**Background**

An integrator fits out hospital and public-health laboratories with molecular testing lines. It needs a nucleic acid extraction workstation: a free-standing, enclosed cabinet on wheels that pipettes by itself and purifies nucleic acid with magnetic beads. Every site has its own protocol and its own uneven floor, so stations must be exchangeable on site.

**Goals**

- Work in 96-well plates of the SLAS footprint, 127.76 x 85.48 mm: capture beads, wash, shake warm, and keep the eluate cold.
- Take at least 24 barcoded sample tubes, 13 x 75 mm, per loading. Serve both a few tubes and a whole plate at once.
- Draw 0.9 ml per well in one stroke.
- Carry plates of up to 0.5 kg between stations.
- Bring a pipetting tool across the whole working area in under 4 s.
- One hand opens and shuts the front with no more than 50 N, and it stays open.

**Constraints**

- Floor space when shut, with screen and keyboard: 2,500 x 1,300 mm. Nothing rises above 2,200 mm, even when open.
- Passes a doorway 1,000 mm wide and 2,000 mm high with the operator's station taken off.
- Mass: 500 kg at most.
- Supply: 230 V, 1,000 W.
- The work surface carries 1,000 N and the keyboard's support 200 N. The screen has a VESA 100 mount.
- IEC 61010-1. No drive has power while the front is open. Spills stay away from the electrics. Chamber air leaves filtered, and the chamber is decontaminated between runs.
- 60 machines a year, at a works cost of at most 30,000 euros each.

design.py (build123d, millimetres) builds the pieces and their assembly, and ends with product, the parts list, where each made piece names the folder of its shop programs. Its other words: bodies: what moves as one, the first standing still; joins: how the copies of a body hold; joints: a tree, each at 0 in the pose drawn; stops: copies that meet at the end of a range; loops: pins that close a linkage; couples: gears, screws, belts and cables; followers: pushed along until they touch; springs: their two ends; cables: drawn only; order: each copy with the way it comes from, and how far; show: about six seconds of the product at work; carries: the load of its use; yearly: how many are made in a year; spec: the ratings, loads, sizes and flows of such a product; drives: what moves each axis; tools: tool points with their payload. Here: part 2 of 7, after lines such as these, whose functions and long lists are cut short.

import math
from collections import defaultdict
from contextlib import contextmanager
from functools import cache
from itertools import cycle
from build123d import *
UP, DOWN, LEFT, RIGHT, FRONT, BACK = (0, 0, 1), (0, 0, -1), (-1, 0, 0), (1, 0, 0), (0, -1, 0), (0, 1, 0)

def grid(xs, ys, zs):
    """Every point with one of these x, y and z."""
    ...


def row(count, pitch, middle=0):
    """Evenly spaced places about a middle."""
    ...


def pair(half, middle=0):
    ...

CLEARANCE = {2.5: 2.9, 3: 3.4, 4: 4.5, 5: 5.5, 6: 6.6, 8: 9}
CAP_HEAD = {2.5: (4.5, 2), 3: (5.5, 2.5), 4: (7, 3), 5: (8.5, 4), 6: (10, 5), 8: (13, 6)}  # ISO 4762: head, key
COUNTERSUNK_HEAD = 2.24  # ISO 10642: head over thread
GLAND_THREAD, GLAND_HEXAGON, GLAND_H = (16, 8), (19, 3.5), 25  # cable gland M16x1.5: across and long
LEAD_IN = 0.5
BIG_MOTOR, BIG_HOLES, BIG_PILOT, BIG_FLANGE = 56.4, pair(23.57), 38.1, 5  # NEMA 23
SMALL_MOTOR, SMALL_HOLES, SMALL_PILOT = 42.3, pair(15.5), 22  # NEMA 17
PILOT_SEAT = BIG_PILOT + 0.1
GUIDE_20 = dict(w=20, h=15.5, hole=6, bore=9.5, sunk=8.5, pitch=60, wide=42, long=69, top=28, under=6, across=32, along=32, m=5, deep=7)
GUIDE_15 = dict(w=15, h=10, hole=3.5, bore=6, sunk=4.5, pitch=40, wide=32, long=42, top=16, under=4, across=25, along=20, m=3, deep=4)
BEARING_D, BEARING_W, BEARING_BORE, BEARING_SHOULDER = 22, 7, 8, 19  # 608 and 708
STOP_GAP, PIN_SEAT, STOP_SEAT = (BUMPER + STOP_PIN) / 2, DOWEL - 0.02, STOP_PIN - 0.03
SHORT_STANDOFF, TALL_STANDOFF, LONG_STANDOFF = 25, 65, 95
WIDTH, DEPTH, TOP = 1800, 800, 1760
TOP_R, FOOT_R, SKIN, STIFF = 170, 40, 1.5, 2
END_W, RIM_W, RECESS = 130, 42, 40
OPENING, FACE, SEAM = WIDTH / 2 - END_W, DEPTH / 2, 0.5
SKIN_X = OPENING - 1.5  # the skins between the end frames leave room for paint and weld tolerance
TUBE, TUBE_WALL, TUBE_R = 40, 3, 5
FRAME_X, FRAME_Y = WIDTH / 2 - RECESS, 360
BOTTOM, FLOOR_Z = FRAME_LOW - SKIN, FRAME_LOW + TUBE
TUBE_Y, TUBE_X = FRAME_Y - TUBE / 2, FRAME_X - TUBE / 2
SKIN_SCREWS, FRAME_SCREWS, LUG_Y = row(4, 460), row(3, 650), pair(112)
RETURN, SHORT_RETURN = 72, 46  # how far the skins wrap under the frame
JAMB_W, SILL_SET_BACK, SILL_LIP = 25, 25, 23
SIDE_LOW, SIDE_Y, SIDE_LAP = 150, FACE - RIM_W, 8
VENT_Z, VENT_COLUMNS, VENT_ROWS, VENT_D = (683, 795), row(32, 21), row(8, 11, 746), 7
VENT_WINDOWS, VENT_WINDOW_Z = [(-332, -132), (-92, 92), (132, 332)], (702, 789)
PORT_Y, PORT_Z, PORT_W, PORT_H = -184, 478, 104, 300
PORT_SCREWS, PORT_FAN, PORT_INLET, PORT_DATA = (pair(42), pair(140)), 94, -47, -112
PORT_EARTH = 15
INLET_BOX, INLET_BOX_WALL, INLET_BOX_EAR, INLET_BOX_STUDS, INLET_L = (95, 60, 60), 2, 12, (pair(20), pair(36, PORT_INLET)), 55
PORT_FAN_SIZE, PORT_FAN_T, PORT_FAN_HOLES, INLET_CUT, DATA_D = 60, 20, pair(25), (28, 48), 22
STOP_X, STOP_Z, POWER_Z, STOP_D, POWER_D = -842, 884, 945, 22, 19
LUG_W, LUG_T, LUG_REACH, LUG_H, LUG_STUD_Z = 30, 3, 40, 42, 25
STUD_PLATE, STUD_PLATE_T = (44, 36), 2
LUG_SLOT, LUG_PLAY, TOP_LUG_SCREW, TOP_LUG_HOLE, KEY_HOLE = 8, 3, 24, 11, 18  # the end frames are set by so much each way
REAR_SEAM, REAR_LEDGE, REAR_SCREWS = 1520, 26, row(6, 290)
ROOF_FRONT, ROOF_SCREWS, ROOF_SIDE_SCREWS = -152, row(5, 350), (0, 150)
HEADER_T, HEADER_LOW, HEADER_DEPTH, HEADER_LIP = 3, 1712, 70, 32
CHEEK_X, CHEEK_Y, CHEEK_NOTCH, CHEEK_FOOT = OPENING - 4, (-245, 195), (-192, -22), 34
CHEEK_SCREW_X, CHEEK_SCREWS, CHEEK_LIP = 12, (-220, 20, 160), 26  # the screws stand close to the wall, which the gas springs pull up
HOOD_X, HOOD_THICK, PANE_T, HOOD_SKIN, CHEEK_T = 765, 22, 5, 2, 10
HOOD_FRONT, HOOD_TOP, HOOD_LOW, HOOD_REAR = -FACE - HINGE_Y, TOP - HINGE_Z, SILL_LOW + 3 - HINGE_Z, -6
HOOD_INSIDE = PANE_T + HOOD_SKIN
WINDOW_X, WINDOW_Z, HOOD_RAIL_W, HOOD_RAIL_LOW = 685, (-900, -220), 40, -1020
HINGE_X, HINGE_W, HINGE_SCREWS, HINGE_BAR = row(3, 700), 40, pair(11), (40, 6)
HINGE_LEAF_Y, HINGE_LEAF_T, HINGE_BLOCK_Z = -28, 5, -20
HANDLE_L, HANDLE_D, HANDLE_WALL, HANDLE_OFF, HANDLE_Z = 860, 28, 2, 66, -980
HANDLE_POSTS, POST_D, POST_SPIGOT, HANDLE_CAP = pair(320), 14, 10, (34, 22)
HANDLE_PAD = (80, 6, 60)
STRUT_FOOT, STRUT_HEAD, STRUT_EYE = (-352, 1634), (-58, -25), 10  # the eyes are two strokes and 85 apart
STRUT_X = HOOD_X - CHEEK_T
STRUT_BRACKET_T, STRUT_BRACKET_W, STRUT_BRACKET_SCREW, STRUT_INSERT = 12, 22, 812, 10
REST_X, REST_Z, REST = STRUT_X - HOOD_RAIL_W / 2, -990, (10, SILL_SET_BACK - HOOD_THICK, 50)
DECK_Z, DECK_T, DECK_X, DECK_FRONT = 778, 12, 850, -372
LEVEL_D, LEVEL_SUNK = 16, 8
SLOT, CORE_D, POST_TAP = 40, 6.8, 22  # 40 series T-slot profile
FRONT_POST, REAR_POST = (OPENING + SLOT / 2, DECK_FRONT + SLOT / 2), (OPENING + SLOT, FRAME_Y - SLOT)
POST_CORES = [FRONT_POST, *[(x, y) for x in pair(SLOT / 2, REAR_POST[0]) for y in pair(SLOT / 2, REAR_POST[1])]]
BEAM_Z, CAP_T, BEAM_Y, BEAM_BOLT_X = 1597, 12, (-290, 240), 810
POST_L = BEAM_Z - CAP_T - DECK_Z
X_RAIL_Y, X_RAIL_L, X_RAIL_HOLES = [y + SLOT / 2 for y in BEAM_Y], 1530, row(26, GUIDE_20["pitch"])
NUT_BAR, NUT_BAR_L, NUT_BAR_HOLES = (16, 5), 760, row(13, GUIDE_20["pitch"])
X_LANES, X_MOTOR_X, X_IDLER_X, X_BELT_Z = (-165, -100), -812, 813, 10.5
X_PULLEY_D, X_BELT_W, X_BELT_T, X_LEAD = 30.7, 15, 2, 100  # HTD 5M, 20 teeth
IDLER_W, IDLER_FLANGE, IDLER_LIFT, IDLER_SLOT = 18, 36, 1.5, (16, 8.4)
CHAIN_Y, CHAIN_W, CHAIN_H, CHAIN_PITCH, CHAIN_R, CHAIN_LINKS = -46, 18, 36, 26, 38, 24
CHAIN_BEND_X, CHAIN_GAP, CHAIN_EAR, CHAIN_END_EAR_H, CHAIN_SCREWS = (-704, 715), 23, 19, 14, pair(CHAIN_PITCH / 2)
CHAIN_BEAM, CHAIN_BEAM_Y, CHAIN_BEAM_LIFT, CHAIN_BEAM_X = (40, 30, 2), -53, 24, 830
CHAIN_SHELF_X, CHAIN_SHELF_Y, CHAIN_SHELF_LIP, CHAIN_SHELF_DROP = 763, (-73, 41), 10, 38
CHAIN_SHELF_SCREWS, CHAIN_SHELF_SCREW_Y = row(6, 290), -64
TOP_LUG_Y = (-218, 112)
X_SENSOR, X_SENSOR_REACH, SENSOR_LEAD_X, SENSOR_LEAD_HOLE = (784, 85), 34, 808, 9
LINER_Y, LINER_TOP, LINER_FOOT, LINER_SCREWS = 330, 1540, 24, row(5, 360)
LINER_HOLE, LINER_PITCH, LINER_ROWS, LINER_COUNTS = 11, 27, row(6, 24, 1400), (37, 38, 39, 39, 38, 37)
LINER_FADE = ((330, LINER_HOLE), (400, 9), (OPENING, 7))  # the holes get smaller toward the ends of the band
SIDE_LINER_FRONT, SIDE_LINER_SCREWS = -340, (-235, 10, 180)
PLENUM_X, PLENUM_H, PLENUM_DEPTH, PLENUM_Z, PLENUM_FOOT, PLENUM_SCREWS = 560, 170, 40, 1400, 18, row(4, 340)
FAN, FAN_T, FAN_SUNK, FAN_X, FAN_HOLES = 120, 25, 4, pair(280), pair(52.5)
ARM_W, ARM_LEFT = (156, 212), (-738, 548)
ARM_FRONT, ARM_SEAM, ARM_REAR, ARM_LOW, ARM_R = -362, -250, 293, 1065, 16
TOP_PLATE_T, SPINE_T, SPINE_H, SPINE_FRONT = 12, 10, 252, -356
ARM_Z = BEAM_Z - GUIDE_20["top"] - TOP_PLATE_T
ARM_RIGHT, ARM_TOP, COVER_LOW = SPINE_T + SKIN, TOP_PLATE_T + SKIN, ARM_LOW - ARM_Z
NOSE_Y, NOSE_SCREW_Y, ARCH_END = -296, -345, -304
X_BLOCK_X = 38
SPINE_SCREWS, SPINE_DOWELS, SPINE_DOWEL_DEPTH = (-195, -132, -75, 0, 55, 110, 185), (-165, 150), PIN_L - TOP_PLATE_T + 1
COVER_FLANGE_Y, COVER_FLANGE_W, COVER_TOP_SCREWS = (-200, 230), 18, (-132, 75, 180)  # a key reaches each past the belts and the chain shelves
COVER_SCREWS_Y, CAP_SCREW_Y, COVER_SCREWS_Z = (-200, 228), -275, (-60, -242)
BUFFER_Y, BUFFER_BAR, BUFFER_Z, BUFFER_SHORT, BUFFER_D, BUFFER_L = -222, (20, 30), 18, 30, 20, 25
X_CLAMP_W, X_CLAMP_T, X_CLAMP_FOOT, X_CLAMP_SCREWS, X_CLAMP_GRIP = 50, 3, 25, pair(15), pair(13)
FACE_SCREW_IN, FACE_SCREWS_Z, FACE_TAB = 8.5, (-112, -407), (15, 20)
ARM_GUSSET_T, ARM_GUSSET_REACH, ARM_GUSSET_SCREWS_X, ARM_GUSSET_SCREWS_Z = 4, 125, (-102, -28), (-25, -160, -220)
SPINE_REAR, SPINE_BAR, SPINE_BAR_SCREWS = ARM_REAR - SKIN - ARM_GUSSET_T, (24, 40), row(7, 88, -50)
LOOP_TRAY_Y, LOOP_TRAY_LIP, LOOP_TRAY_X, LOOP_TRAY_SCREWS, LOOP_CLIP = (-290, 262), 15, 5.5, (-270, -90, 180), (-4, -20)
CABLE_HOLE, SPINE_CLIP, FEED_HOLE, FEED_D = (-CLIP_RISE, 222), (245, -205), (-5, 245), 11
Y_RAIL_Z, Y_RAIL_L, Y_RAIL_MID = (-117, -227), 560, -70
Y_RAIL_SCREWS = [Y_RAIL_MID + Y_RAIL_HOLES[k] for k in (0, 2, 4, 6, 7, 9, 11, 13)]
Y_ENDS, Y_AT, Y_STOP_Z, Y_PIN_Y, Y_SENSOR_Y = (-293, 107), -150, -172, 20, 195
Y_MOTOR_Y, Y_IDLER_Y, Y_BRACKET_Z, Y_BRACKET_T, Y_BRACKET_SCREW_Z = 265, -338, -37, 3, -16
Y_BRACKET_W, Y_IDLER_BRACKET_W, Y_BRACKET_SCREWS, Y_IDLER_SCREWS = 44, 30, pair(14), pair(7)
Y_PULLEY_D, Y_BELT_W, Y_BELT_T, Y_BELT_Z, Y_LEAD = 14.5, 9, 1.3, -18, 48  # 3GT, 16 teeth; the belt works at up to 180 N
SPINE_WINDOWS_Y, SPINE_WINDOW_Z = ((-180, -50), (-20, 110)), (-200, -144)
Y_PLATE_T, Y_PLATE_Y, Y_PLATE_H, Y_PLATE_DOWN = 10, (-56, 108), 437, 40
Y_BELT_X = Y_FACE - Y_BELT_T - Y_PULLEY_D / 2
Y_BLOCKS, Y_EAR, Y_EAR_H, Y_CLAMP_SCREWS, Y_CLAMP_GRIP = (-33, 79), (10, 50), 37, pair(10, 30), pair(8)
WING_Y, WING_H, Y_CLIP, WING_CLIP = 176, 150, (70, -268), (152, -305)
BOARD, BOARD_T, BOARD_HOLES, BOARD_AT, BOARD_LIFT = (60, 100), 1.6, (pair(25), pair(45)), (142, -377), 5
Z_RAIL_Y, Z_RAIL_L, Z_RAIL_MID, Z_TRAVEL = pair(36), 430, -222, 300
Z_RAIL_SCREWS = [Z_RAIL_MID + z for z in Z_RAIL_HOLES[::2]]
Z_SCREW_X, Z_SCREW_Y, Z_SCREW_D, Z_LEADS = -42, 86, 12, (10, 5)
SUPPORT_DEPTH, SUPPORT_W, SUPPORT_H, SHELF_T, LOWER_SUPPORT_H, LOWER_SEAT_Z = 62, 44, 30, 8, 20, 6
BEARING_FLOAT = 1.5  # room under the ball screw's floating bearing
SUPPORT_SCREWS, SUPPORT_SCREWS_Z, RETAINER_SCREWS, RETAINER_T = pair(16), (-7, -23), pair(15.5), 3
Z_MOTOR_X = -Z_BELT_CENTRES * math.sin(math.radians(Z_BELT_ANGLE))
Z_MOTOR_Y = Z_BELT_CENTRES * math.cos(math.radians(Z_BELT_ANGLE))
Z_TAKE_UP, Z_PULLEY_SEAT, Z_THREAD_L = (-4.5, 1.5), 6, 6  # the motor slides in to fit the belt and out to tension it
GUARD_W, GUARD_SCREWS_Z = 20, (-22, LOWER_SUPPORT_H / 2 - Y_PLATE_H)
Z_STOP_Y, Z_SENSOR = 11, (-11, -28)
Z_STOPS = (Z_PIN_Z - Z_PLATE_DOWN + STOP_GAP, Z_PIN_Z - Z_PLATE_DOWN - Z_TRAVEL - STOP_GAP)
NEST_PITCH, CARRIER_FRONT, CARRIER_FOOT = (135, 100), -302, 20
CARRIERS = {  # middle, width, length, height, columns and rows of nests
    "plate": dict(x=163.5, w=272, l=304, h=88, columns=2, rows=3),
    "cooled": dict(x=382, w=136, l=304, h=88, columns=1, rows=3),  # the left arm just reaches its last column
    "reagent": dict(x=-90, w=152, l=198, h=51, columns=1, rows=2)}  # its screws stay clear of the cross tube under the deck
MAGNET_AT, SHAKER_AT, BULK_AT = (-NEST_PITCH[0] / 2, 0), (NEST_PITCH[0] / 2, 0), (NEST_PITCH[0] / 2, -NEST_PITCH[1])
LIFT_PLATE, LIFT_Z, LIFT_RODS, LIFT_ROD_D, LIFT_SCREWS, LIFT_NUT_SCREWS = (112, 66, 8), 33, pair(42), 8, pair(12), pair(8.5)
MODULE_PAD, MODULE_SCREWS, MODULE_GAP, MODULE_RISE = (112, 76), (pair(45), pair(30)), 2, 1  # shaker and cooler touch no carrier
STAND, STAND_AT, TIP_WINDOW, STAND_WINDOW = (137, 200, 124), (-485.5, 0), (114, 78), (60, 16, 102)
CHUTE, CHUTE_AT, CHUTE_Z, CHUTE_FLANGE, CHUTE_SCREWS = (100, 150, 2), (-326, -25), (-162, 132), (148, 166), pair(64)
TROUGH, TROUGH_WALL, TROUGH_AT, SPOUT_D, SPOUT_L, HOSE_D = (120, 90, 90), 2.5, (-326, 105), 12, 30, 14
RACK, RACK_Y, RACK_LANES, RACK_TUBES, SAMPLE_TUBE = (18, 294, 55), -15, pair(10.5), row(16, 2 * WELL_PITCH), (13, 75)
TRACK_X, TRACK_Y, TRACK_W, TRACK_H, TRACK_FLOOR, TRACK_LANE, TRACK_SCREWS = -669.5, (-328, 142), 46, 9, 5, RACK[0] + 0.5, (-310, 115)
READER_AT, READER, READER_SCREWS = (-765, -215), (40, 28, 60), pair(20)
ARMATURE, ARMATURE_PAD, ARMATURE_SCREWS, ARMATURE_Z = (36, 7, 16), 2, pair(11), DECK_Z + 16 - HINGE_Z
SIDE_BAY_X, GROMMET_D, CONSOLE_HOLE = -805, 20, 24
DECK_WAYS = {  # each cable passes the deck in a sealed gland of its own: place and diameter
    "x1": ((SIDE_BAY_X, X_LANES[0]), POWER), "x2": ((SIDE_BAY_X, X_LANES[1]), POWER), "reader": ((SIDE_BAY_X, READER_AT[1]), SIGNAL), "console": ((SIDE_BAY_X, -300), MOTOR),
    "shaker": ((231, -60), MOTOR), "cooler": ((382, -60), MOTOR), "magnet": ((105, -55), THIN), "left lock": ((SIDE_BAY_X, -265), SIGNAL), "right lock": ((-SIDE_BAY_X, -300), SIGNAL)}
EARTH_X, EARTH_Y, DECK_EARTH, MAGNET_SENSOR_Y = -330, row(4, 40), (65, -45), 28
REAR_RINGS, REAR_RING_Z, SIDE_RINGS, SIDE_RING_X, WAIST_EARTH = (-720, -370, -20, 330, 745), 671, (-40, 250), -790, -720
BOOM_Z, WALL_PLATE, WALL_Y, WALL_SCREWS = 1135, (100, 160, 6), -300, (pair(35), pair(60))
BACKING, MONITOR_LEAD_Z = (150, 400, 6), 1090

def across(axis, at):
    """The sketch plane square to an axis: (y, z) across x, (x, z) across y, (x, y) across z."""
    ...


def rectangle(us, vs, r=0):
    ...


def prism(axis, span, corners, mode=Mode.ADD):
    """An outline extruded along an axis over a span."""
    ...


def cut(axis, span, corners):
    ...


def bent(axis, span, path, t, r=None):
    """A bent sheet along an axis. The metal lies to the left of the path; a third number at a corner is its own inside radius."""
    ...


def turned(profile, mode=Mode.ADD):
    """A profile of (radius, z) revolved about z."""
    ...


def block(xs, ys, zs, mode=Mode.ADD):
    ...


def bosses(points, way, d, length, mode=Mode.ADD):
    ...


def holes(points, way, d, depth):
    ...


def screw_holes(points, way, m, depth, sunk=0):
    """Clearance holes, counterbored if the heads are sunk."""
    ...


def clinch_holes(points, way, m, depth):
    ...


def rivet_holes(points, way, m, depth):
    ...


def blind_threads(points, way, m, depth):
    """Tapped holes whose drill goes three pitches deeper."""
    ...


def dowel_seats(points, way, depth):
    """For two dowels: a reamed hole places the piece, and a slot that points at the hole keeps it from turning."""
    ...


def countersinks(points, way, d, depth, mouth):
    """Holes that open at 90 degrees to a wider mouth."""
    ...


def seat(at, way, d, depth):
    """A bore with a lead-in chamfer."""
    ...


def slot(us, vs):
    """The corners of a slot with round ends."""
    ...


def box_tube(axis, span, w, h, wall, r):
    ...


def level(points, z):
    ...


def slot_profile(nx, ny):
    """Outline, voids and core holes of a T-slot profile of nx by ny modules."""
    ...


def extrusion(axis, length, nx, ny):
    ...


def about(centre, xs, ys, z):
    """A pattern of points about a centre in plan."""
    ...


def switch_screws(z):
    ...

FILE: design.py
def canopy_cheek():
    """Stands on a cap plate, bridges the X belts, and carries header and roof; x runs outward."""
    top, knee = TOP - SKIN - BEAM_Z, 2 * STIFF
    (y0, y1), (n0, n1), lip = CHEEK_Y, CHEEK_NOTCH, ROOF_FRONT + HEADER_LIP + 4
    prism("x", (0, STIFF), [(y0, knee), (n0, knee), (n0, 80, 8), (n1, 80, 8), (n1, knee), (y1, knee), (y1, top - knee), (lip, top - knee),
                            (lip, top - 1), (ROOF_FRONT, top - 1), (ROOF_FRONT, top - 24), (y0, top - 24, 10)])
    for span in ((y0, n0), (n1, y1)):
        bent("y", span, [(0, 20), (0, 0), (CHEEK_FOOT, 0)], STIFF)
    bent("y", (lip + 3, y1), [(STIFF, top - 20), (STIFF, top), (-CHEEK_LIP, top)], STIFF)
    screw_holes(grid(CHEEK_SCREW_X, CHEEK_SCREWS, 0), UP, 6, STIFF)
    holes(grid(0, TOP_LUG_Y, LUG_STUD_Z), RIGHT, KEY_HOLE, STIFF)  # for a socket on the top lugs' nuts
    clinch_holes(grid(11 - CHEEK_LIP, ROOF_SIDE_SCREWS, top), DOWN, 4, STIFF)


@cache
def make_right_canopy_cheek():
    with BuildPart() as part:
        canopy_cheek()
    return part.part


@cache
def make_left_canopy_cheek():
    with BuildPart() as part:
        canopy_cheek()
        mirror(about=Plane.YZ, mode=Mode.REPLACE)
    return part.part


# ================================================================ End frames: x from the outer face inward, z from the floor

BAND_W, REVEAL_W = END_W - SKIN, RECESS - 2 * SKIN


def band():
    bent("x", pair(BAND_W / 2), [(0, TOP), (-FACE, TOP, TOP_R - SKIN), (-FACE, BOTTOM, FOOT_R - SKIN), (SHORT_RETURN - FACE, BOTTOM)], SKIN)


@cache
def make_band():
    with BuildPart() as part:
        band()
    return part.part


@cache
def make_button_band():
    x = STOP_X + OPENING + BAND_W / 2
    with BuildPart() as part:
        band()
        holes([(x, -FACE, STOP_Z)], BACK, STOP_D + 0.3, SKIN)  # 22 mm control unit, IEC 60947-5-1
        holes([(x, -FACE, POWER_Z)], BACK, POWER_D + 0.3, SKIN)
    return part.part


def arch(half, low, high, foot_r, top_r):
    return [(-half, low, foot_r), (half, low, foot_r), (half, high, top_r), (-half, high, top_r)]


@cache
def make_rim():
    with BuildPart() as part:
        prism("x", (0, SKIN), arch(FACE, BOTTOM, TOP, FOOT_R, TOP_R))
        cut("x", (0, SKIN), arch(SIDE_Y, SIDE_LOW, TOP - RIM_W, 3, TOP_R - RIM_W))
    return part.part


@cache
def make_jamb():
    with BuildPart() as part:
        prism("x", pair(SKIN / 2), [(0, TOP - SKIN), (SKIN - FACE, TOP - SKIN, TOP_R - SKIN), (SKIN - FACE, FLOOR_Z), (JAMB_W - FACE, FLOOR_Z),
                                    (JAMB_W - FACE, TOP - JAMB_W, TOP_R - JAMB_W), (0, TOP - JAMB_W)])
    return part.part


@cache
def make_reveal():
    with BuildPart() as part:
        bent("x", pair(REVEAL_W / 2), [(0, SIDE_LOW), (-SIDE_Y, SIDE_LOW, 3), (-SIDE_Y, TOP - RIM_W, TOP_R - RIM_W), (0, TOP - RIM_W)], SKIN)
    return part.part


def side_panel():
    prism("x", (0, SKIN), arch(SIDE_Y + SIDE_LAP, SIDE_LOW - SIDE_LAP, TOP - RIM_W + SIDE_LAP, 5, TOP_R - RIM_W + SIDE_LAP))
    for span in VENT_WINDOWS:
        cut("x", (0, SKIN), rectangle(span, VENT_WINDOW_Z, 4))


def wall_screws(x):
    return [(x, WALL_Y + y, BOOM_Z + z) for _, y, z in grid(0, *WALL_SCREWS)]


def port_screws(x):
    return [(x, PORT_Y + y, PORT_Z + z) for _, y, z in grid(0, *PORT_SCREWS)]


@cache
def make_left_side_panel():
    with BuildPart() as part:
        side_panel()
        cut("x", (0, SKIN), rectangle(pair(PORT_W / 2 - 16, PORT_Y), pair(PORT_H / 2 - 16, PORT_Z), 4))
        clinch_holes(port_screws(0), RIGHT, 3, SKIN)
        screw_holes(wall_screws(0), RIGHT, 6, SKIN)
        holes([(0, WALL_Y, BOOM_Z)], RIGHT, CONSOLE_HOLE, SKIN)
    return part.part


@cache
def make_right_side_panel():
    with BuildPart() as part:
        side_panel()
    return part.part


@cache
def make_backing_plate():
    with BuildPart() as part:
        prism("x", (0, BACKING[2]), rectangle((-WALL_PLATE[0] / 2, BACKING[0] - WALL_PLATE[0] / 2), pair(BACKING[1] / 2), 6))
        holes(grid(0, *WALL_SCREWS), RIGHT, 6, BACKING[2])
        holes([(0, 0, 0)], RIGHT, CONSOLE_HOLE, BACKING[2])
    return part.part


def lug(foot_slot=None, back_slot=None):
    """An angle between side panel and frame. A slot in its foot sets the width of the opening; one in its back takes up weld tolerance and the levelling of the deck."""
    along, across_slot = LUG_SLOT / 2 + LUG_PLAY, pair(LUG_SLOT / 2)
    bent("y", pair(LUG_W / 2), [(0, LUG_H), (0, 0), (LUG_REACH, 0)], LUG_T)
    if foot_slot:
        cut("z", (0, LUG_T), slot(pair(along, foot_slot), across_slot))
    if back_slot:
        cut("x", (0, LUG_T), slot(across_slot, pair(along, back_slot)))


@cache
def make_frame_lug():
    """Welded on; the end frame stands on these alone."""
    with BuildPart() as part:
        lug(foot_slot=TUBE / 2)
    return part.part


@cache
def make_stud_plate():
    """Welded inside the side panel: it spreads a lug's load, and keeps the stud's head off the face that is seen."""
    with BuildPart() as part:
        prism("z", (0, STUD_PLATE_T), rectangle(pair(STUD_PLATE[0] / 2), pair(STUD_PLATE[1] / 2), 3))
        holes([(0, 0, 0)], UP, 6, STUD_PLATE_T)  # for a clinch stud
    return part.part


@cache
def make_upper_lug():
    with BuildPart() as part:
        lug(foot_slot=TUBE / 2 - STUD_PLATE_T, back_slot=LUG_STUD_Z)
    return part.part


@cache
def make_top_lug():
    with BuildPart() as part:
        lug(back_slot=LUG_STUD_Z)
        clinch_holes([(TOP_LUG_SCREW - STUD_PLATE_T, 0, 0)], UP, 6, LUG_T)
    return part.part


@cache
def make_vent_strip():
    with BuildPart() as part:
        prism("x", (-SKIN, 0), rectangle(pair(SIDE_Y - 1), (0, VENT_Z[1] - VENT_Z[0]), 1))
        holes(grid(0, VENT_COLUMNS, [z - VENT_Z[0] for z in VENT_ROWS]), LEFT, VENT_D, SKIN)
    return part.part


def port_fan_screws(x):
    return grid(x, PORT_FAN_HOLES, [PORT_FAN + z for z in PORT_FAN_HOLES])


@cache
def make_connector_panel():
    with BuildPart() as part:
        prism("x", (-SKIN, 0), rectangle(pair(PORT_W / 2), pair(PORT_H / 2), 8))
        with BuildSketch(across("x", 0)):  # fan guard: two rings of four arcs
            with Locations((0, PORT_FAN)):
                for k, r in enumerate((28, 21, 17, 10)):
                    Circle(r, mode=Mode.SUBTRACT if k % 2 else Mode.ADD)
                for angle in (0, 90):
                    Rectangle(PORT_FAN_SIZE, 4, rotation=angle, mode=Mode.SUBTRACT)
        extrude(amount=-SKIN, mode=Mode.SUBTRACT)
        screw_holes(grid(0, *PORT_SCREWS), LEFT, 3, SKIN)
        holes(port_fan_screws(0) + grid(0, *INLET_BOX_STUDS), LEFT, 3, SKIN)  # for clinch studs
        holes([(0, 0, PORT_EARTH)], LEFT, 4, SKIN)  # for the earth stud
        cut("x", (-SKIN, 0), rectangle(pair(INLET_CUT[0] / 2), pair(INLET_CUT[1] / 2, PORT_INLET), 1))  # IEC 60320 C14 inlet
        holes([(0, 0, PORT_DATA)], LEFT, DATA_D + 0.3, SKIN)
    return part.part


# ================================================================ Hood


def hood_line(inset, rear, low):
    """The hood's profile, so far inside its outer face."""
    return [(rear, HOOD_TOP - inset), (HOOD_FRONT + inset, HOOD_TOP - inset, TOP_R - inset), (HOOD_FRONT + inset, low)]


@cache
def make_hood_pane():
    rear, corner, low = hood_line(0, 5, HOOD_LOW)
    with BuildPart() as part:
        bent("x", pair(HOOD_X), [rear, (*corner[:2], corner[2] - PANE_T), low], PANE_T)
        holes(grid(HANDLE_POSTS, HOOD_FRONT, HANDLE_Z), BACK, POST_D + 3, PANE_T)
    return part.part


@cache
def make_hood_skin():
    rear, corner, low = hood_line(PANE_T, HOOD_REAR, HOOD_LOW)
    y = HOOD_FRONT + PANE_T
    with BuildPart() as part:
        bent("x", pair(HOOD_X), [rear, (*corner[:2], corner[2] - HOOD_SKIN), low, (HOOD_FRONT + HOOD_THICK, HOOD_LOW)], HOOD_SKIN)
        cut("y", (y, y + HOOD_SKIN), rectangle(pair(WINDOW_X), WINDOW_Z, 20))
        screw_holes(grid(HANDLE_POSTS, y, HANDLE_Z), BACK, 6, HOOD_SKIN)
    return part.part


@cache
def make_hood_cheek():
    low, (y, z) = HOOD_LOW + 2 * HOOD_SKIN, STRUT_HEAD
    inner = hood_line(HOOD_THICK, HOOD_REAR, low)
    with BuildPart() as part:
        prism("x", pair(CHEEK_T / 2), hood_line(HOOD_INSIDE, HOOD_REAR, low) + inner[::-1])
        prism("x", pair(CHEEK_T / 2), [(y - 34, z + 21), (y, z - 16, 9), (y + 34, z + 25)])  # lug for the gas spring
        holes([(-CHEEK_T / 2, y, z)], RIGHT, STRUT_INSERT, CHEEK_T)
    return part.part


HOOD_RAIL_T, HOOD_RAIL_IN = HOOD_THICK - HOOD_INSIDE, (HOOD_THICK + HOOD_INSIDE) / 2
HOOD_RAIL_PATH = hood_line(HOOD_RAIL_IN, HOOD_REAR - HINGE_BAR[0], HOOD_RAIL_LOW)


@cache
def make_hood_rail():
    """One tube from the hood's lower edge through its curve, past the gas spring's lug, to the hinge bar."""
    rear, (y, z, r), low = HOOD_RAIL_PATH
    with BuildPart() as part:
        with BuildLine(Plane.YZ) as path:
            FilletPolyline(low, (y, z), rear, radius=r)
        with BuildSketch(across("z", low[1])) as section, Locations((0, y)):
            RectangleRounded(HOOD_RAIL_W, HOOD_RAIL_T, HOOD_SKIN)
            Rectangle(HOOD_RAIL_W - 2 * HOOD_SKIN, HOOD_RAIL_T - 2 * HOOD_SKIN, mode=Mode.SUBTRACT)
        sweep(section.sketch, path.line)
        rivet_holes(grid(ARMATURE_SCREWS, HOOD_FRONT + HOOD_THICK, ARMATURE_Z), FRONT, 4, HOOD_SKIN)
    return part.part


HOOD_CROSS_AT = (0, HOOD_FRONT + HOOD_RAIL_IN, HANDLE_Z + (HANDLE_PAD[2] + HOOD_RAIL_W) / 2)


@cache
def make_hood_cross_rail():
    """Closes the hood's frame between window and handle, and brings a pull on the handle to the two locks."""
    half = REST_X - HOOD_RAIL_W / 2
    with BuildPart() as part:
        prism("x", pair(half), rectangle(pair(HOOD_RAIL_T / 2), pair(HOOD_RAIL_W / 2), HOOD_SKIN))
        block(pair(half), pair(HOOD_RAIL_T / 2 - HOOD_SKIN), pair(HOOD_RAIL_W / 2 - HOOD_SKIN), Mode.SUBTRACT)
        holes(grid(pair(half - 30), 0, -HOOD_RAIL_W / 2), UP, 4.5, HOOD_SKIN)  # vents
    return part.part


def hinge_leaf_screws(z):
    return grid([x + s for x in HINGE_X for s in HINGE_SCREWS], HINGE_LEAF_Y, z)


@cache
def make_hinge_bar():
    with BuildPart() as part:
        block(pair(STRUT_X), (HOOD_REAR - HINGE_BAR[0], HOOD_REAR), pair(HINGE_BAR[1] / 2))
        holes(hinge_leaf_screws(-HINGE_BAR[1] / 2), UP, 5, HINGE_BAR[1])
    return part.part


@cache
def make_handle_pad():
    w, t, h = HANDLE_PAD
    with BuildPart() as part:
        prism("y", (0, t), rectangle(pair(w / 2), pair(h / 2), 8))
        screw_holes([(0, 0, 0)], BACK, 6, t)
    return part.part


@cache
def make_handle_tube():
    half = HANDLE_L / 2 - HANDLE_CAP[1]
    with BuildPart() as part:
        bosses([(-half, 0, 0)], RIGHT, HANDLE_D, 2 * half)
        holes([(-half, 0, 0)], RIGHT, HANDLE_D - 2 * HANDLE_WALL, 2 * half)
        holes(grid(HANDLE_POSTS, HANDLE_D / 2, 0), FRONT, POST_SPIGOT + 0.2, HANDLE_D / 2)
    return part.part


POST_H = HANDLE_OFF + PANE_T - HANDLE_D / 2
POST_PROFILE = [(POST_D / 2 - LEAD_IN, 0), (POST_D / 2, LEAD_IN), (POST_D / 2, POST_H), (POST_SPIGOT / 2, POST_H),
                (POST_SPIGOT / 2, POST_H + 4.5), (POST_SPIGOT / 2 - LEAD_IN, POST_H + 5)]
POST_THREAD = 14


@cache
def make_handle_post():
    with BuildPart() as part:
        turned([(0, 0), *POST_PROFILE, (0, POST_H + 5)])
        blind_threads([(0, 0, 0)], UP, 6, POST_THREAD)
    return part.part


CAP_PLUG = HANDLE_D / 2 - HANDLE_WALL - 0.1
CAP_PROFILE = [(CAP_PLUG - 1, -12), (CAP_PLUG, -11), (CAP_PLUG, 0), (HANDLE_CAP[0] / 2 - 1, 0), (HANDLE_CAP[0] / 2, 1),
               (HANDLE_CAP[0] / 2, HANDLE_CAP[1] - 2), (HANDLE_CAP[0] / 2 - 2, HANDLE_CAP[1])]


@cache
def make_handle_cap():
    with BuildPart() as part:
        turned([(0, CAP_PROFILE[0][1]), *CAP_PROFILE, (0, HANDLE_CAP[1])])
    return part.part


@cache
def make_strut_bracket():
    high = STRUT_FOOT[1] - BEAM_Z
    with BuildPart() as part:
        t, end = STRUT_BRACKET_T, STRUT_BRACKET_SCREW + 10 - STRUT_X
        prism("y", pair(STRUT_BRACKET_W / 2), [(0, 0, 1), (end, 0, 1), (end, t, 1), (t, t, 6.5), (t, high + 9, 1), (0, high + 9, 1)])
        holes([(0, 0, high)], RIGHT, 6, t)
        screw_holes([(FRONT_POST[0] - STRUT_X, 0, 0)], UP, 8, STRUT_BRACKET_T)
        screw_holes([(STRUT_BRACKET_SCREW - STRUT_X, 0, 0)], UP, 6, STRUT_BRACKET_T)
    return part.part


# ================================================================ Deck, gantry and liner


def carrier_at(kind):
    return CARRIERS[kind]["x"], CARRIER_FRONT + CARRIERS[kind]["l"] / 2


def foot_screws(w, l, z):
    return grid(pair(w / 2 - 22), pair(l / 2 - CARRIER_FOOT + 8), z)


def foot_dowels(l, z):
    return grid(0, pair(l / 2 - CARRIER_FOOT + 8), z)


def moved(points, by):
    return [(x + by[0], y + by[1], z) for x, y, z in points]


def both_ends(points):
    return [(s * x, y, z) for s in (-1, 1) for x, y, z in points]


MAGNET_XY = tuple(a + b for a, b in zip(carrier_at("plate"), MAGNET_AT))
SHAKER_XY = tuple(a + b for a, b in zip(carrier_at("plate"), SHAKER_AT))


def bush_screws(z):
    return about(MAGNET_XY, LIFT_RODS, LIFT_SCREWS, z)


def liner_foot_screws(z):
    return grid(LINER_SCREWS, LINER_Y - LINER_FOOT + 9, z)

def deck_dowels(z):
    return [p for kind, c in CARRIERS.items() for p in moved(foot_dowels(c["l"], z), carrier_at(kind))] + moved(foot_dowels(STAND[1], z), STAND_AT)


def track_screws(z):
    return grid(RACK_LANES, TRACK_SCREWS, z)


@cache
def make_deck():
    with BuildPart() as part:
        prism("z", (-DECK_T, 0), rectangle(pair(DECK_X), (DECK_FRONT, FRAME_Y), 2))
        cut("z", (-DECK_T, 0), rectangle(pair(CHUTE[0] / 2 + 2, CHUTE_AT[0]), pair(CHUTE[1] / 2 + 2, CHUTE_AT[1]), 7))
        holes(grid(FRAME_SCREWS, pair(TUBE_Y), 0), DOWN, LEVEL_D, DECK_T)
        screw_holes(both_ends(level(POST_CORES, 0)), DOWN, 8, DECK_T)
        under = [p for kind, c in CARRIERS.items() for p in moved(foot_screws(c["w"], c["l"], 0), carrier_at(kind))]
        under += moved(foot_screws(*STAND[:2], 0), STAND_AT) + about(SHAKER_XY, *MODULE_SCREWS, 0) + about(carrier_at("cooled"), *MODULE_SCREWS, 0)
        screw_holes(under, DOWN, 4, DECK_T)
        holes(deck_dowels(0), DOWN, PIN_SEAT, DECK_T)
        holes(grid(SKIN_SCREWS, SILL_SET_BACK + SILL_LIP - 9 - FACE, 0) + liner_foot_screws(0) + about(CHUTE_AT, CHUTE_SCREWS, 0, 0)
              + grid(SIDE_RING_X, SIDE_RINGS, 0) + about(READER_AT, 0, READER_SCREWS, 0), DOWN, 4, DECK_T)
        holes(bush_screws(0) + switch_screws(0) + about(MAGNET_XY, 0, MAGNET_SENSOR_Y, 0) + moved(track_screws(0), (TRACK_X, 0)), DOWN, 3, DECK_T)
        screw_holes(about(MAGNET_XY, SMALL_HOLES, SMALL_HOLES, 0), DOWN, 3, DECK_T)
        holes([(*MAGNET_XY, 0)], DOWN, SMALL_PILOT + 0.5, DECK_T)
        holes(about(MAGNET_XY, LIFT_RODS, 0, 0), DOWN, LIFT_ROD_D + 2, DECK_T)
        holes([(*TROUGH_AT, 0)], DOWN, SPOUT_D, DECK_T)
        holes([(*DECK_EARTH, 0)], DOWN, 5, DECK_T)
        holes([(*at, 0) for at, _ in DECK_WAYS.values()], DOWN, GLAND_THREAD[0], DECK_T)
        for side, way in ((-1, RIGHT), (1, LEFT)):
            blind_threads(grid(side * DECK_X, SIDE_LINER_SCREWS, -DECK_T / 2), way, 4, 9)
    return part.part


def post(modules):
    extrusion("z", POST_L, modules, modules)
    for z, way in ((-POST_L / 2, UP), (POST_L / 2, DOWN)):
        holes(level(slot_profile(modules, modules)[2], z), way, 8, POST_TAP)


@cache
def make_front_post():
    with BuildPart() as part:
        post(1)
    return part.part


@cache
def make_rear_post():
    with BuildPart() as part:
        post(2)
    return part.part


@cache
def make_x_beam():
    with BuildPart() as part:
        extrusion("x", 2 * DECK_X, 2, 1)
        screw_holes(grid(pair(BEAM_BOLT_X), pair(SLOT / 2), SLOT / 2), DOWN, 8, SLOT)
    return part.part


@cache
def make_nut_bar():
    with BuildPart() as part:
        block(pair(NUT_BAR_L / 2), pair(NUT_BAR[0] / 2), (0, NUT_BAR[1]))
        holes(grid(NUT_BAR_HOLES, 0, 0), UP, 5, NUT_BAR[1])
    return part.part


CAP_X = (OPENING + DECK_X) / 2


def cap_plate(side):
    """Ties a front and a rear post together and carries the beams; x from its middle line, z from its top face."""
    def at(x, ys):
        return grid(side * (x - CAP_X), ys, 0)
    prism("z", (-CAP_T, 0), rectangle(pair(DECK_X - CAP_X), (DECK_FRONT, FRAME_Y), 2))
    screw_holes([p for x, y in POST_CORES for p in at(x, y)], DOWN, 8, CAP_T)
    holes(at(BEAM_BOLT_X, [y + s for y in BEAM_Y for s in pair(SLOT / 2)]), DOWN, 8, CAP_T)
    holes(at(STRUT_BRACKET_SCREW, FRONT_POST[1]) + at(CHEEK_X + CHEEK_SCREW_X, CHEEK_SCREWS) + at(CHAIN_BEAM_X, CHAIN_BEAM_Y), DOWN, 6, CAP_T)
    holes(at(FRAME_X - TOP_LUG_SCREW, TOP_LUG_Y), DOWN, TOP_LUG_HOLE, CAP_T)
    holes(at(*X_SENSOR), DOWN, 3, CAP_T)
    holes(at(SENSOR_LEAD_X, X_SENSOR[1]), DOWN, SENSOR_LEAD_HOLE, CAP_T)
    blind_threads(grid(side * (DECK_X - CAP_X), SIDE_LINER_SCREWS, -CAP_T / 2), (-side, 0, 0), 4, 9)


@cache
def make_motor_cap_plate():
    with BuildPart() as part:
        cap_plate(-1)
        for y in X_LANES:
            seat((X_MOTOR_X + CAP_X, y, -CAP_T), UP, PILOT_SEAT, CAP_T)
            holes(about((X_MOTOR_X + CAP_X, y), BIG_HOLES, BIG_HOLES, 0), DOWN, 5, CAP_T)
    return part.part


@cache
def make_idler_cap_plate():
    x, edge = X_IDLER_X - CAP_X, OPENING - CAP_X
    with BuildPart() as part:
        cap_plate(1)
        for y in X_LANES:
            cut("z", (-CAP_T, 0), slot(pair(IDLER_SLOT[0] / 2, x), pair(IDLER_SLOT[1] / 2, y)))
        holes(grid(edge, X_LANES, -CAP_T / 2), RIGHT, 6, x - edge - 4)  # tension screws
    return part.part


IDLER_PROFILE = [(IDLER_FLANGE / 2, 0), (IDLER_FLANGE / 2, 1.2), (X_PULLEY_D / 2, 1.2),
                 (X_PULLEY_D / 2, IDLER_W - 1.2), (IDLER_FLANGE / 2, IDLER_W - 1.2), (IDLER_FLANGE / 2, IDLER_W)]
IDLER_LIP, IDLER_BORE = 2, BEARING_D - 0.02


@cache
def make_x_idler():
    with BuildPart() as part:
        turned([(BEARING_SHOULDER / 2, 0), *IDLER_PROFILE, (BEARING_SHOULDER / 2, IDLER_W)])
        seat((0, 0, IDLER_W), DOWN, IDLER_BORE, IDLER_W - IDLER_LIP)
    return part.part


SPACER_PROFILE = [(9, 0), (9, 1.2), (6, 1.2), (6, IDLER_LIFT + IDLER_LIP)]
SPACER_BORE = 8.2


@cache
def make_idler_spacer():
    with BuildPart() as part:
        turned([(SPACER_BORE / 2, 0), *SPACER_PROFILE, (SPACER_BORE / 2, SPACER_PROFILE[-1][1])])
    return part.part


CHAIN_RUN, CHAIN_TOW = CHAIN_LINKS * CHAIN_PITCH, 2 * CHAIN_PITCH + CHAIN_GAP  # from the bend to the fixed end, and to the middle of the towed end
CHAIN_SHELF_Z = (CHAIN_BEAM_LIFT + CHAIN_BEAM[1] + STIFF, CHAIN_BEAM_LIFT - CHAIN_SHELF_DROP)  # of the left and the right arm's chain, over the cap plates


def chain_screws(n, z):
    """The two at a chain's fixed end."""
    return about((CHAIN_BEND_X[n] - (2 * n - 1) * (CHAIN_RUN - CHAIN_PITCH), CHAIN_Y), CHAIN_SCREWS, CHAIN_EAR, z)


def shelf_screws(z):
    return grid(CHAIN_SHELF_SCREWS, CHAIN_SHELF_SCREW_Y, z)


@cache
def make_chain_beam():
    w, h, wall = CHAIN_BEAM
    with BuildPart() as part:
        box_tube("x", pair(DECK_X - 5), w, h, wall, 3)
        holes(grid(pair(CHAIN_BEAM_X), 0, h / 2), DOWN, CAP_HEAD[6][0] + 1, wall)
        screw_holes(grid(pair(CHAIN_BEAM_X), 0, -h / 2), UP, 6, wall)
        for side in (-1, 1):
            rivet_holes(moved(shelf_screws(side * h / 2), (0, -CHAIN_BEAM_Y)), (0, 0, -side), 4, wall)
    return part.part


@cache
def make_chain_shelf():
    """Both runs and the bend of a chain lie on it over the whole stroke; z from its top face."""
    front, rear = CHAIN_SHELF_Y
    with BuildPart() as part:
        bent("x", pair(CHAIN_SHELF_X), [(front, -STIFF), (rear + STIFF, -STIFF), (rear + STIFF, CHAIN_SHELF_LIP)], STIFF)
        screw_holes(shelf_screws(0), DOWN, 4, STIFF)
        clinch_holes(chain_screws(0, 0) + chain_screws(1, 0), DOWN, 4, STIFF)
    return part.part


def plenum_screws(y):
    return grid(PLENUM_SCREWS, y, pair(PLENUM_H / 2 + PLENUM_FOOT - 7))


LINER_REAR = FACE - SKIN - LINER_Y


def liner_top_screws(y):
    return grid(REAR_SCREWS, y, (REAR_SEAM + 9 - DECK_Z, REAR_SEAM - 10 - DECK_Z))


@cache
def make_rear_liner():
    top, rear = LINER_TOP - DECK_Z, LINER_REAR
    with BuildPart() as part:
        bent("x", pair(SKIN_X), [(-LINER_FOOT, 0), (SKIN, 0), (SKIN, top - SKIN), (rear - SKIN, top - SKIN), (rear - SKIN, top - 42)], SKIN)
        band, inner = [(x, 0, z - DECK_Z) for z, count in zip(LINER_ROWS, LINER_COUNTS) for x in row(count, LINER_PITCH)], 0
        for outer, d in LINER_FADE:
            holes([at for at in band if inner <= abs(at[0]) < outer], BACK, d, SKIN)
            inner = outer
        screw_holes(moved(liner_foot_screws(0), (0, -LINER_Y)), UP, 4, SKIN)
        holes([(x, y, z + PLENUM_Z - DECK_Z) for x, y, z in plenum_screws(0)], BACK, 3, SKIN)  # for flush clinch studs
        clinch_holes(liner_top_screws(rear), FRONT, 3, SKIN)
    return part.part


SIDE_LINER_Z = (-DECK_T / 2, BEAM_Z - CAP_T / 2 - DECK_Z)


def side_liner():
    prism("x", pair(SKIN / 2), rectangle((SIDE_LINER_FRONT, FRAME_Y), (-DECK_T, BEAM_Z - DECK_Z - SEAM), 3))
    screw_holes(grid(-SKIN / 2, SIDE_LINER_SCREWS, SIDE_LINER_Z), RIGHT, 4, SKIN)


@cache
def make_left_side_liner():
    with BuildPart() as part:
        side_liner()
        holes([(-SKIN / 2, WALL_Y, BOOM_Z - DECK_Z)], RIGHT, CONSOLE_HOLE, SKIN)
    return part.part


@cache
def make_right_side_liner():
    with BuildPart() as part:
        side_liner()
    return part.part


def fan_screws(y):
    return grid([x + s for x in FAN_X for s in FAN_HOLES], y, FAN_HOLES)


@cache
def make_plenum():
    z, d = PLENUM_H / 2, PLENUM_DEPTH
    with BuildPart() as part:
        bent("x", pair(PLENUM_X - 2 * SKIN), [(SKIN, -z - PLENUM_FOOT), (SKIN, -z), (d, -z), (d, z), (SKIN, z), (SKIN, z + PLENUM_FOOT)], SKIN)
        bent("z", pair(z - 2 * SKIN), [(PLENUM_X, 0), (PLENUM_X, d), (-PLENUM_X, d), (-PLENUM_X, 0)], SKIN)
        holes(grid(FAN_X, d, 0), FRONT, FAN - 6, SKIN)
        clinch_holes(fan_screws(d), FRONT, 3, SKIN)
        screw_holes(plenum_screws(0), BACK, 3, SKIN)
    return part.part


# ================================================================ Arms: n is 0 for the left and 1 for the right one


def arm_left(n):
    return ARM_RIGHT - ARM_W[n]


def arm_middle(n):
    return ARM_RIGHT - ARM_W[n] / 2


def x_block_screws(n, z):
    g = GUIDE_20
    return grid([x + s for x in pair(X_BLOCK_X, arm_middle(n)) for s in pair(g["along"] / 2)], [y + s for y in X_RAIL_Y for s in pair(g["across"] / 2)], z)


def x_belt_back(n):
    """The outer face of the belt's clamped run."""
    return X_LANES[n] - X_PULLEY_D / 2 - X_BELT_T


def x_clamp_foot(n, z):
    return about((arm_middle(n), x_belt_back(n)), X_CLAMP_SCREWS, 8 - X_CLAMP_FOOT, z)


def buffer_screws(n, z):
    return grid(pair(ARM_W[n] / 2 - 40, arm_middle(n)), BUFFER_Y, z)


def nose_screws(n, z):
    return grid(pair(ARM_W[n] / 2 - 32, arm_middle(n)), NOSE_SCREW_Y, z)


def cover_top_screws(n, z):
    return grid(arm_left(n) + COVER_FLANGE_W - 7, COVER_TOP_SCREWS, z)


def chain_end(n):
    """The middle of the chain's towed end, on the arm."""
    return CHAIN_BEND_X[n] - (2 * n - 1) * CHAIN_TOW - ARM_LEFT[n] + arm_left(n), CHAIN_Y + 2 * CHAIN_R


def chain_end_screws(n, z):
    return about(chain_end(n), CHAIN_SCREWS, CHAIN_EAR, z)


SPINE_ENDS = ((SPINE_FRONT, BACK), (SPINE_REAR, FRONT))  # the end faces, and the way into each
SPINE_BAR_X, SPINE_BAR_Z = (SPINE_T - SPINE_BAR[0], SPINE_T), (-SPINE_H - SPINE_BAR[1], -SPINE_H)


def gusset_screws(y):
    """Into the end faces of the top plate, the spine and the spine's bar."""
    return (grid(ARM_GUSSET_SCREWS_X, y, TOP_PLATE_T / 2), grid(SPINE_T / 2 - 0.5, y, ARM_GUSSET_SCREWS_Z), grid(SPINE_T - SPINE_BAR[0] / 2, y, pair(12, sum(SPINE_BAR_Z) / 2)))


def top_plate(n):
    """The X carriage: hangs on four blocks, and carries spine, belt clamp and covers."""
    t, left, nose = TOP_PLATE_T, arm_left(n) + 2 * SKIN, pair(ARM_W[n] / 2 - ARM_R - 1, arm_middle(n))
    prism("z", (0, t), [(nose[0], SPINE_FRONT, 3), (nose[1], SPINE_FRONT, 3), (nose[1], NOSE_Y, 6.5), (SPINE_T, NOSE_Y, 1), (SPINE_T, SPINE_REAR, 2),
                        (left, SPINE_REAR, 2), (left, NOSE_Y, 1), (nose[0], NOSE_Y, 6.5)])
    screw_holes(x_block_screws(n, 0), UP, 5, t, sunk=6)
    screw_holes(grid(SPINE_T / 2, SPINE_SCREWS, 0), UP, 5, t)
    holes(grid(SPINE_T / 2, SPINE_DOWELS, 0), UP, PIN_SEAT, t)
    holes(x_clamp_foot(n, 0) + buffer_screws(n, 0), UP, 5, t)
    holes(chain_end_screws(n, 0), UP, 4, t)
    holes(nose_screws(n, 0) + cover_top_screws(n, 0), UP, 3, t)
    holes([(*CABLE_HOLE, 0)], UP, GROMMET_D, t)
    for y, way in SPINE_ENDS:
        blind_threads(gusset_screws(y)[0], way, 4, 9.5)


@cache
def make_left_top_plate():
    with BuildPart() as part:
        top_plate(0)
    return part.part


@cache
def make_right_top_plate():
    with BuildPart() as part:
        top_plate(1)
    return part.part


def buffer_bar(n):
    half = (ARM_W[n] - BUFFER_SHORT) / 2
    block(pair(half), pair(BUFFER_BAR[0] / 2), (0, BUFFER_BAR[1]))
    screw_holes(moved(buffer_screws(n, 0), (-arm_middle(n), -BUFFER_Y)), UP, 5, BUFFER_BAR[1])
    for side in (-1, 1):
        blind_threads([(side * half, 0, BUFFER_Z)], (-side, 0, 0), 6, 12)


@cache
def make_left_buffer_bar():
    with BuildPart() as part:
        buffer_bar(0)
    return part.part


@cache
def make_right_buffer_bar():
    with BuildPart() as part:
        buffer_bar(1)
    return part.part


X_CLAMP_Z = BEAM_Z + X_BELT_Z - ARM_Z - TOP_PLATE_T


def x_clamp_screws(y):
    return grid(X_CLAMP_SCREWS, y, [X_CLAMP_Z + z for z in X_CLAMP_GRIP])


@cache
def make_x_belt_bracket():
    with BuildPart() as part:
        bent("x", pair(X_CLAMP_W / 2), [(-X_CLAMP_FOOT, 0), (0, 0), (0, X_CLAMP_Z + 19)], X_CLAMP_T)
        screw_holes(grid(X_CLAMP_SCREWS, 8 - X_CLAMP_FOOT, 0), UP, 5, X_CLAMP_T)
        clinch_holes(x_clamp_screws(0), FRONT, 4, X_CLAMP_T)
    return part.part


Y_STOPS = (Y_ENDS[0] + Y_PIN_Y - STOP_GAP, Y_ENDS[1] + Y_PIN_Y + STOP_GAP)


def y_bracket_screws(x):
    return grid(x, [Y_MOTOR_Y + y for y in Y_BRACKET_SCREWS] + [Y_IDLER_Y + y for y in Y_IDLER_SCREWS], Y_BRACKET_SCREW_Z)


@cache
def make_spine():
    t, rear = SPINE_T, SPINE_REAR
    with BuildPart() as part:
        prism("x", (0, t), [(SPINE_FRONT, -SPINE_H, 1), (rear, -SPINE_H, 1), (rear, 0, 1), (NOSE_Y + 6, 0), (NOSE_Y - 6, -4, 20), (SPINE_FRONT, -4, 3)])
        for ys in SPINE_WINDOWS_Y:
            cut("x", (0, t), rectangle(ys, SPINE_WINDOW_Z, 12))
        holes(grid(0, Y_RAIL_SCREWS, Y_RAIL_Z) + grid(0, (*COVER_SCREWS_Y, CAP_SCREW_Y), COVER_SCREWS_Z) + [(0, Y_SENSOR_Y, Y_STOP_Z)], RIGHT, 3, t)
        holes(y_bracket_screws(0) + [(0, *SPINE_CLIP)], RIGHT, 4, t)
        holes(grid(0, Y_STOPS, Y_STOP_Z), RIGHT, 6, t)
        blind_threads(grid(t / 2, SPINE_SCREWS, 0), DOWN, 5, 10)
        blind_threads(grid(t / 2, SPINE_BAR_SCREWS, -SPINE_H), UP, 5, 11.5)
        dowel_seats(grid(t / 2, SPINE_DOWELS, 0), DOWN, SPINE_DOWEL_DEPTH)
        blind_threads(grid(t / 2, rear, COVER_SCREWS_Z), FRONT, 3, 6)
        for y, way in SPINE_ENDS:
            blind_threads(gusset_screws(y)[1], way, 4, 9.5)
    return part.part


@cache
def make_spine_bar():
    """Backs the spine's free edge, and takes the head's tilting moment to the gussets at its ends."""
    with BuildPart() as part:
        block(SPINE_BAR_X, (SPINE_FRONT, SPINE_REAR), SPINE_BAR_Z)
        screw_holes(grid(SPINE_T / 2, SPINE_BAR_SCREWS, SPINE_BAR_Z[0]), UP, 5, SPINE_BAR[1])
        blind_threads(grid(LOOP_TRAY_X, LOOP_TRAY_SCREWS, SPINE_BAR_Z[0]), UP, 4, 9.5)
        holes([(*FEED_HOLE, SPINE_BAR_Z[0])], UP, FEED_D, SPINE_BAR[1])
        for y, way in SPINE_ENDS:
            blind_threads(gusset_screws(y)[2], way, 4, 9.5)
    return part.part


def arm_gusset(end):
    """Squares the spine and its bar to the top plate."""
    (y, way), reach, top, low = SPINE_ENDS[end], ARM_GUSSET_REACH, TOP_PLATE_T - 0.5, SPINE_BAR_Z[0]
    outside = y - way[1] * ARM_GUSSET_T
    prism("y", sorted((y, outside)), [(SPINE_T - 0.5, low, 1), (SPINE_T - 0.5, top, ARM_R), (-reach, top, 3), (-reach, -5, 6), (SPINE_BAR_X[0], low, 2)])
    countersinks(sum(gusset_screws(outside), []), way, CLEARANCE[4], ARM_GUSSET_T, 4 * COUNTERSUNK_HEAD)
    return sorted((y, outside))


@cache
def make_front_arm_gusset():
    with BuildPart() as part:
        cut("y", arm_gusset(0), rectangle((ARM_RIGHT - FACE_TAB[0] - 2, 2 * ARM_RIGHT), pair(FACE_TAB[1] / 2 + 2, FACE_SCREWS_Z[0]), 3))
    return part.part


@cache
def make_rear_arm_gusset():
    with BuildPart() as part:
        arm_gusset(1)
        screw_holes(grid(SPINE_T / 2, SPINE_REAR, COVER_SCREWS_Z), BACK, 3, ARM_GUSSET_T)
    return part.part


LOOP_TRAY_Z = SPINE_BAR_Z[0] - LONG_STANDOFF


@cache
def make_loop_tray():
    """The Y carriage's cable rolls in it, between its lip and the spine cover; z from its top face."""
    left = SPINE_BAR_X[0]
    with BuildPart() as part:
        bent("y", LOOP_TRAY_Y, [(left, LOOP_TRAY_LIP), (left, -SKIN), (SPINE_T - SEAM, -SKIN)], SKIN)
        screw_holes(grid(LOOP_TRAY_X, LOOP_TRAY_SCREWS, 0), DOWN, 4, SKIN)
        clinch_holes([(*LOOP_CLIP, 0)], DOWN, 4, SKIN)
    return part.part


def y_bracket(width, reach):
    bent("y", pair(width / 2), [(-reach, 0), (0, 0), (0, -Y_BRACKET_Z - 6)], Y_BRACKET_T)


@cache
def make_y_motor_bracket():
    with BuildPart() as part:
        y_bracket(Y_BRACKET_W, Y_BRACKET_W / 2 - Y_BELT_X)
        holes([(Y_BELT_X, 0, 0)], UP, SMALL_PILOT + 0.3, Y_BRACKET_T)
        screw_holes(about((Y_BELT_X, 0), SMALL_HOLES, SMALL_HOLES, 0), UP, 3, Y_BRACKET_T)
        screw_holes(grid(0, Y_BRACKET_SCREWS, Y_BRACKET_SCREW_Z - Y_BRACKET_Z), LEFT, 4, Y_BRACKET_T)
    return part.part


@cache
def make_y_idler_bracket():
    with BuildPart() as part:
        y_bracket(Y_IDLER_BRACKET_W, 12 - Y_BELT_X)
        clinch_holes([(Y_BELT_X, 0, 0)], UP, 5, Y_BRACKET_T)
        for y in Y_IDLER_SCREWS:  # slots to tension the belt
            cut("x", (-Y_BRACKET_T, 0), slot(pair(5, y), pair(CLEARANCE[4] / 2, Y_BRACKET_SCREW_Z - Y_BRACKET_Z)))
    return part.part


def block_screws(guide, x, ys, zs, along):
    """The four screws of each guide block on a plate square to x; its rail runs along "y" or "z"."""
    dy, dz = (guide["along"], guide["across"]) if along == "y" else (guide["across"], guide["along"])
    return grid(x, [y + s for y in ys for s in pair(dy / 2)], [z + s for z in zs for s in pair(dz / 2)])


def y_block_screws(x):
    return block_screws(GUIDE_15, x, Y_BLOCKS, [z + Y_PLATE_DOWN for z in Y_RAIL_Z], "y")


def y_clamp_screws(x):
    return grid(x, Y_CLAMP_SCREWS, [Y_BELT_Z + Y_PLATE_DOWN + z for z in Y_CLAMP_GRIP])


def support_screws(x):
    return grid(x, [Z_SCREW_Y + y for y in SUPPORT_SCREWS], (*SUPPORT_SCREWS_Z, LOWER_SUPPORT_H / 2 - Y_PLATE_H))


def board_screws(x):
    return [(x, BOARD_AT[0] + y, BOARD_AT[1] + z) for _, y, z in grid(0, *BOARD_HOLES)]


@cache
def make_y_plate():
    t, (y0, y1), low = Y_PLATE_T, Y_PLATE_Y, -Y_PLATE_H
    with BuildPart() as part:
        prism("x", (0, t), [(y0, low, 3), (WING_Y, low, 3), (WING_Y, low + WING_H, 3), (y1, low + WING_H, 8), (y1, 0, 3), (Y_EAR[1], 0, 6.5), (Y_EAR[1], Y_EAR_H, 3),
                            (Y_EAR[0], Y_EAR_H, 3), (Y_EAR[0], 0, 6.5), (y0, 0, 3)])
        screw_holes(y_block_screws(0), RIGHT, 3, t, sunk=3.5)
        holes(grid(0, Z_RAIL_Y, Z_RAIL_SCREWS) + y_clamp_screws(0) + board_screws(0) + [(0, *Z_SENSOR)], RIGHT, 3, t)
        holes([(0, *Y_CLIP), (0, *WING_CLIP)], RIGHT, 4, t)
        holes(grid(0, Z_STOP_Y, Z_STOPS), RIGHT, 6, t)
        holes(support_screws(0), RIGHT, 5, t)
        holes([(0, Y_PIN_Y, Y_STOP_Z + Y_PLATE_DOWN)], RIGHT, STOP_SEAT, t)
    return part.part


def z_motor_slot(x, y, d):
    """About a place on the motor's face."""
    return slot(pair(d / 2, Z_MOTOR_X + x), (Z_MOTOR_Y + y + Z_TAKE_UP[0] - d / 2, Z_MOTOR_Y + y + Z_TAKE_UP[1] + d / 2))

@cache
def make_upper_support():
    """Holds the ball screw's fixed bearing, and the Z motor in slots; drawn about the screw."""
    x0, x1, y, shelf = -SUPPORT_DEPTH - Z_SCREW_X, -Z_SCREW_X, SUPPORT_W / 2, BIG_MOTOR / 2 + 1
    (left, right), near, far = pair(shelf, Z_MOTOR_X), Z_MOTOR_Y - shelf + Z_TAKE_UP[0], Z_MOTOR_Y + shelf + Z_TAKE_UP[1]
    with BuildPart() as part:
        prism("z", (-SUPPORT_H, 0), [(x0, -y, 2), (x1, -y, 1), (x1, y, 1), (right, y, 6.5), (right, far, 4), (left, far, 4), (left, near, 4), (x0, near, 6.5)])
        block(pair(100), (y, 100), (-SUPPORT_H, -SHELF_T), Mode.SUBTRACT)
        holes([(0, 0, 0)], DOWN, BEARING_SHOULDER, SUPPORT_H)
        seat((0, 0, 0), DOWN, BEARING_D, 2 * BEARING_W)
        blind_threads(grid(RETAINER_SCREWS, 0, 0), DOWN, 3, 7)
        cut("z", (-SHELF_T, 0), z_motor_slot(0, 0, BIG_PILOT + 0.3))
        for u, v, _ in grid(BIG_HOLES, BIG_HOLES, 0):
            cut("z", (-SHELF_T, 0), z_motor_slot(u, v, CLEARANCE[5]))
        screw_holes(grid(x1, SUPPORT_SCREWS, SUPPORT_SCREWS_Z), LEFT, 5, SUPPORT_DEPTH)
        blind_threads([(x0, 0, GUARD_SCREWS_Z[0])], RIGHT, 3, 5.5)
    return part.part


@cache
def make_screw_guard():
    """Keeps the Z carriage's cable loop off the ball screw."""
    with BuildPart() as part:
        prism("x", (-SKIN, 0), rectangle(pair(GUARD_W / 2), (GUARD_SCREWS_Z[1] - 8, GUARD_SCREWS_Z[0] + 8), 3))
        screw_holes(grid(0, 0, GUARD_SCREWS_Z), LEFT, 3, SKIN)
    return part.part


@cache
def make_bearing_retainer():
    with BuildPart() as part:
        prism("z", (0, RETAINER_T), rectangle(pair(20), pair(14), 6))
        holes([(0, 0, 0)], UP, BEARING_SHOULDER, RETAINER_T)
        screw_holes(grid(RETAINER_SCREWS, 0, 0), UP, 3, RETAINER_T)
    return part.part


@cache
def make_lower_support():
    h = LOWER_SUPPORT_H
    with BuildPart() as part:
        prism("z", (0, h), rectangle((-SUPPORT_DEPTH - Z_SCREW_X, -Z_SCREW_X), pair(SUPPORT_W / 2), 2))
        holes([(0, 0, 0)], UP, BEARING_SHOULDER, h)
        seat((0, 0, h), DOWN, BEARING_D, h - LOWER_SEAT_Z + BEARING_FLOAT)
        screw_holes(grid(-Z_SCREW_X, SUPPORT_SCREWS, h / 2), LEFT, 5, SUPPORT_DEPTH)
        blind_threads([(-SUPPORT_DEPTH - Z_SCREW_X, 0, GUARD_SCREWS_Z[1] + Y_PLATE_H)], RIGHT, 3, 5.5)
    return part.part
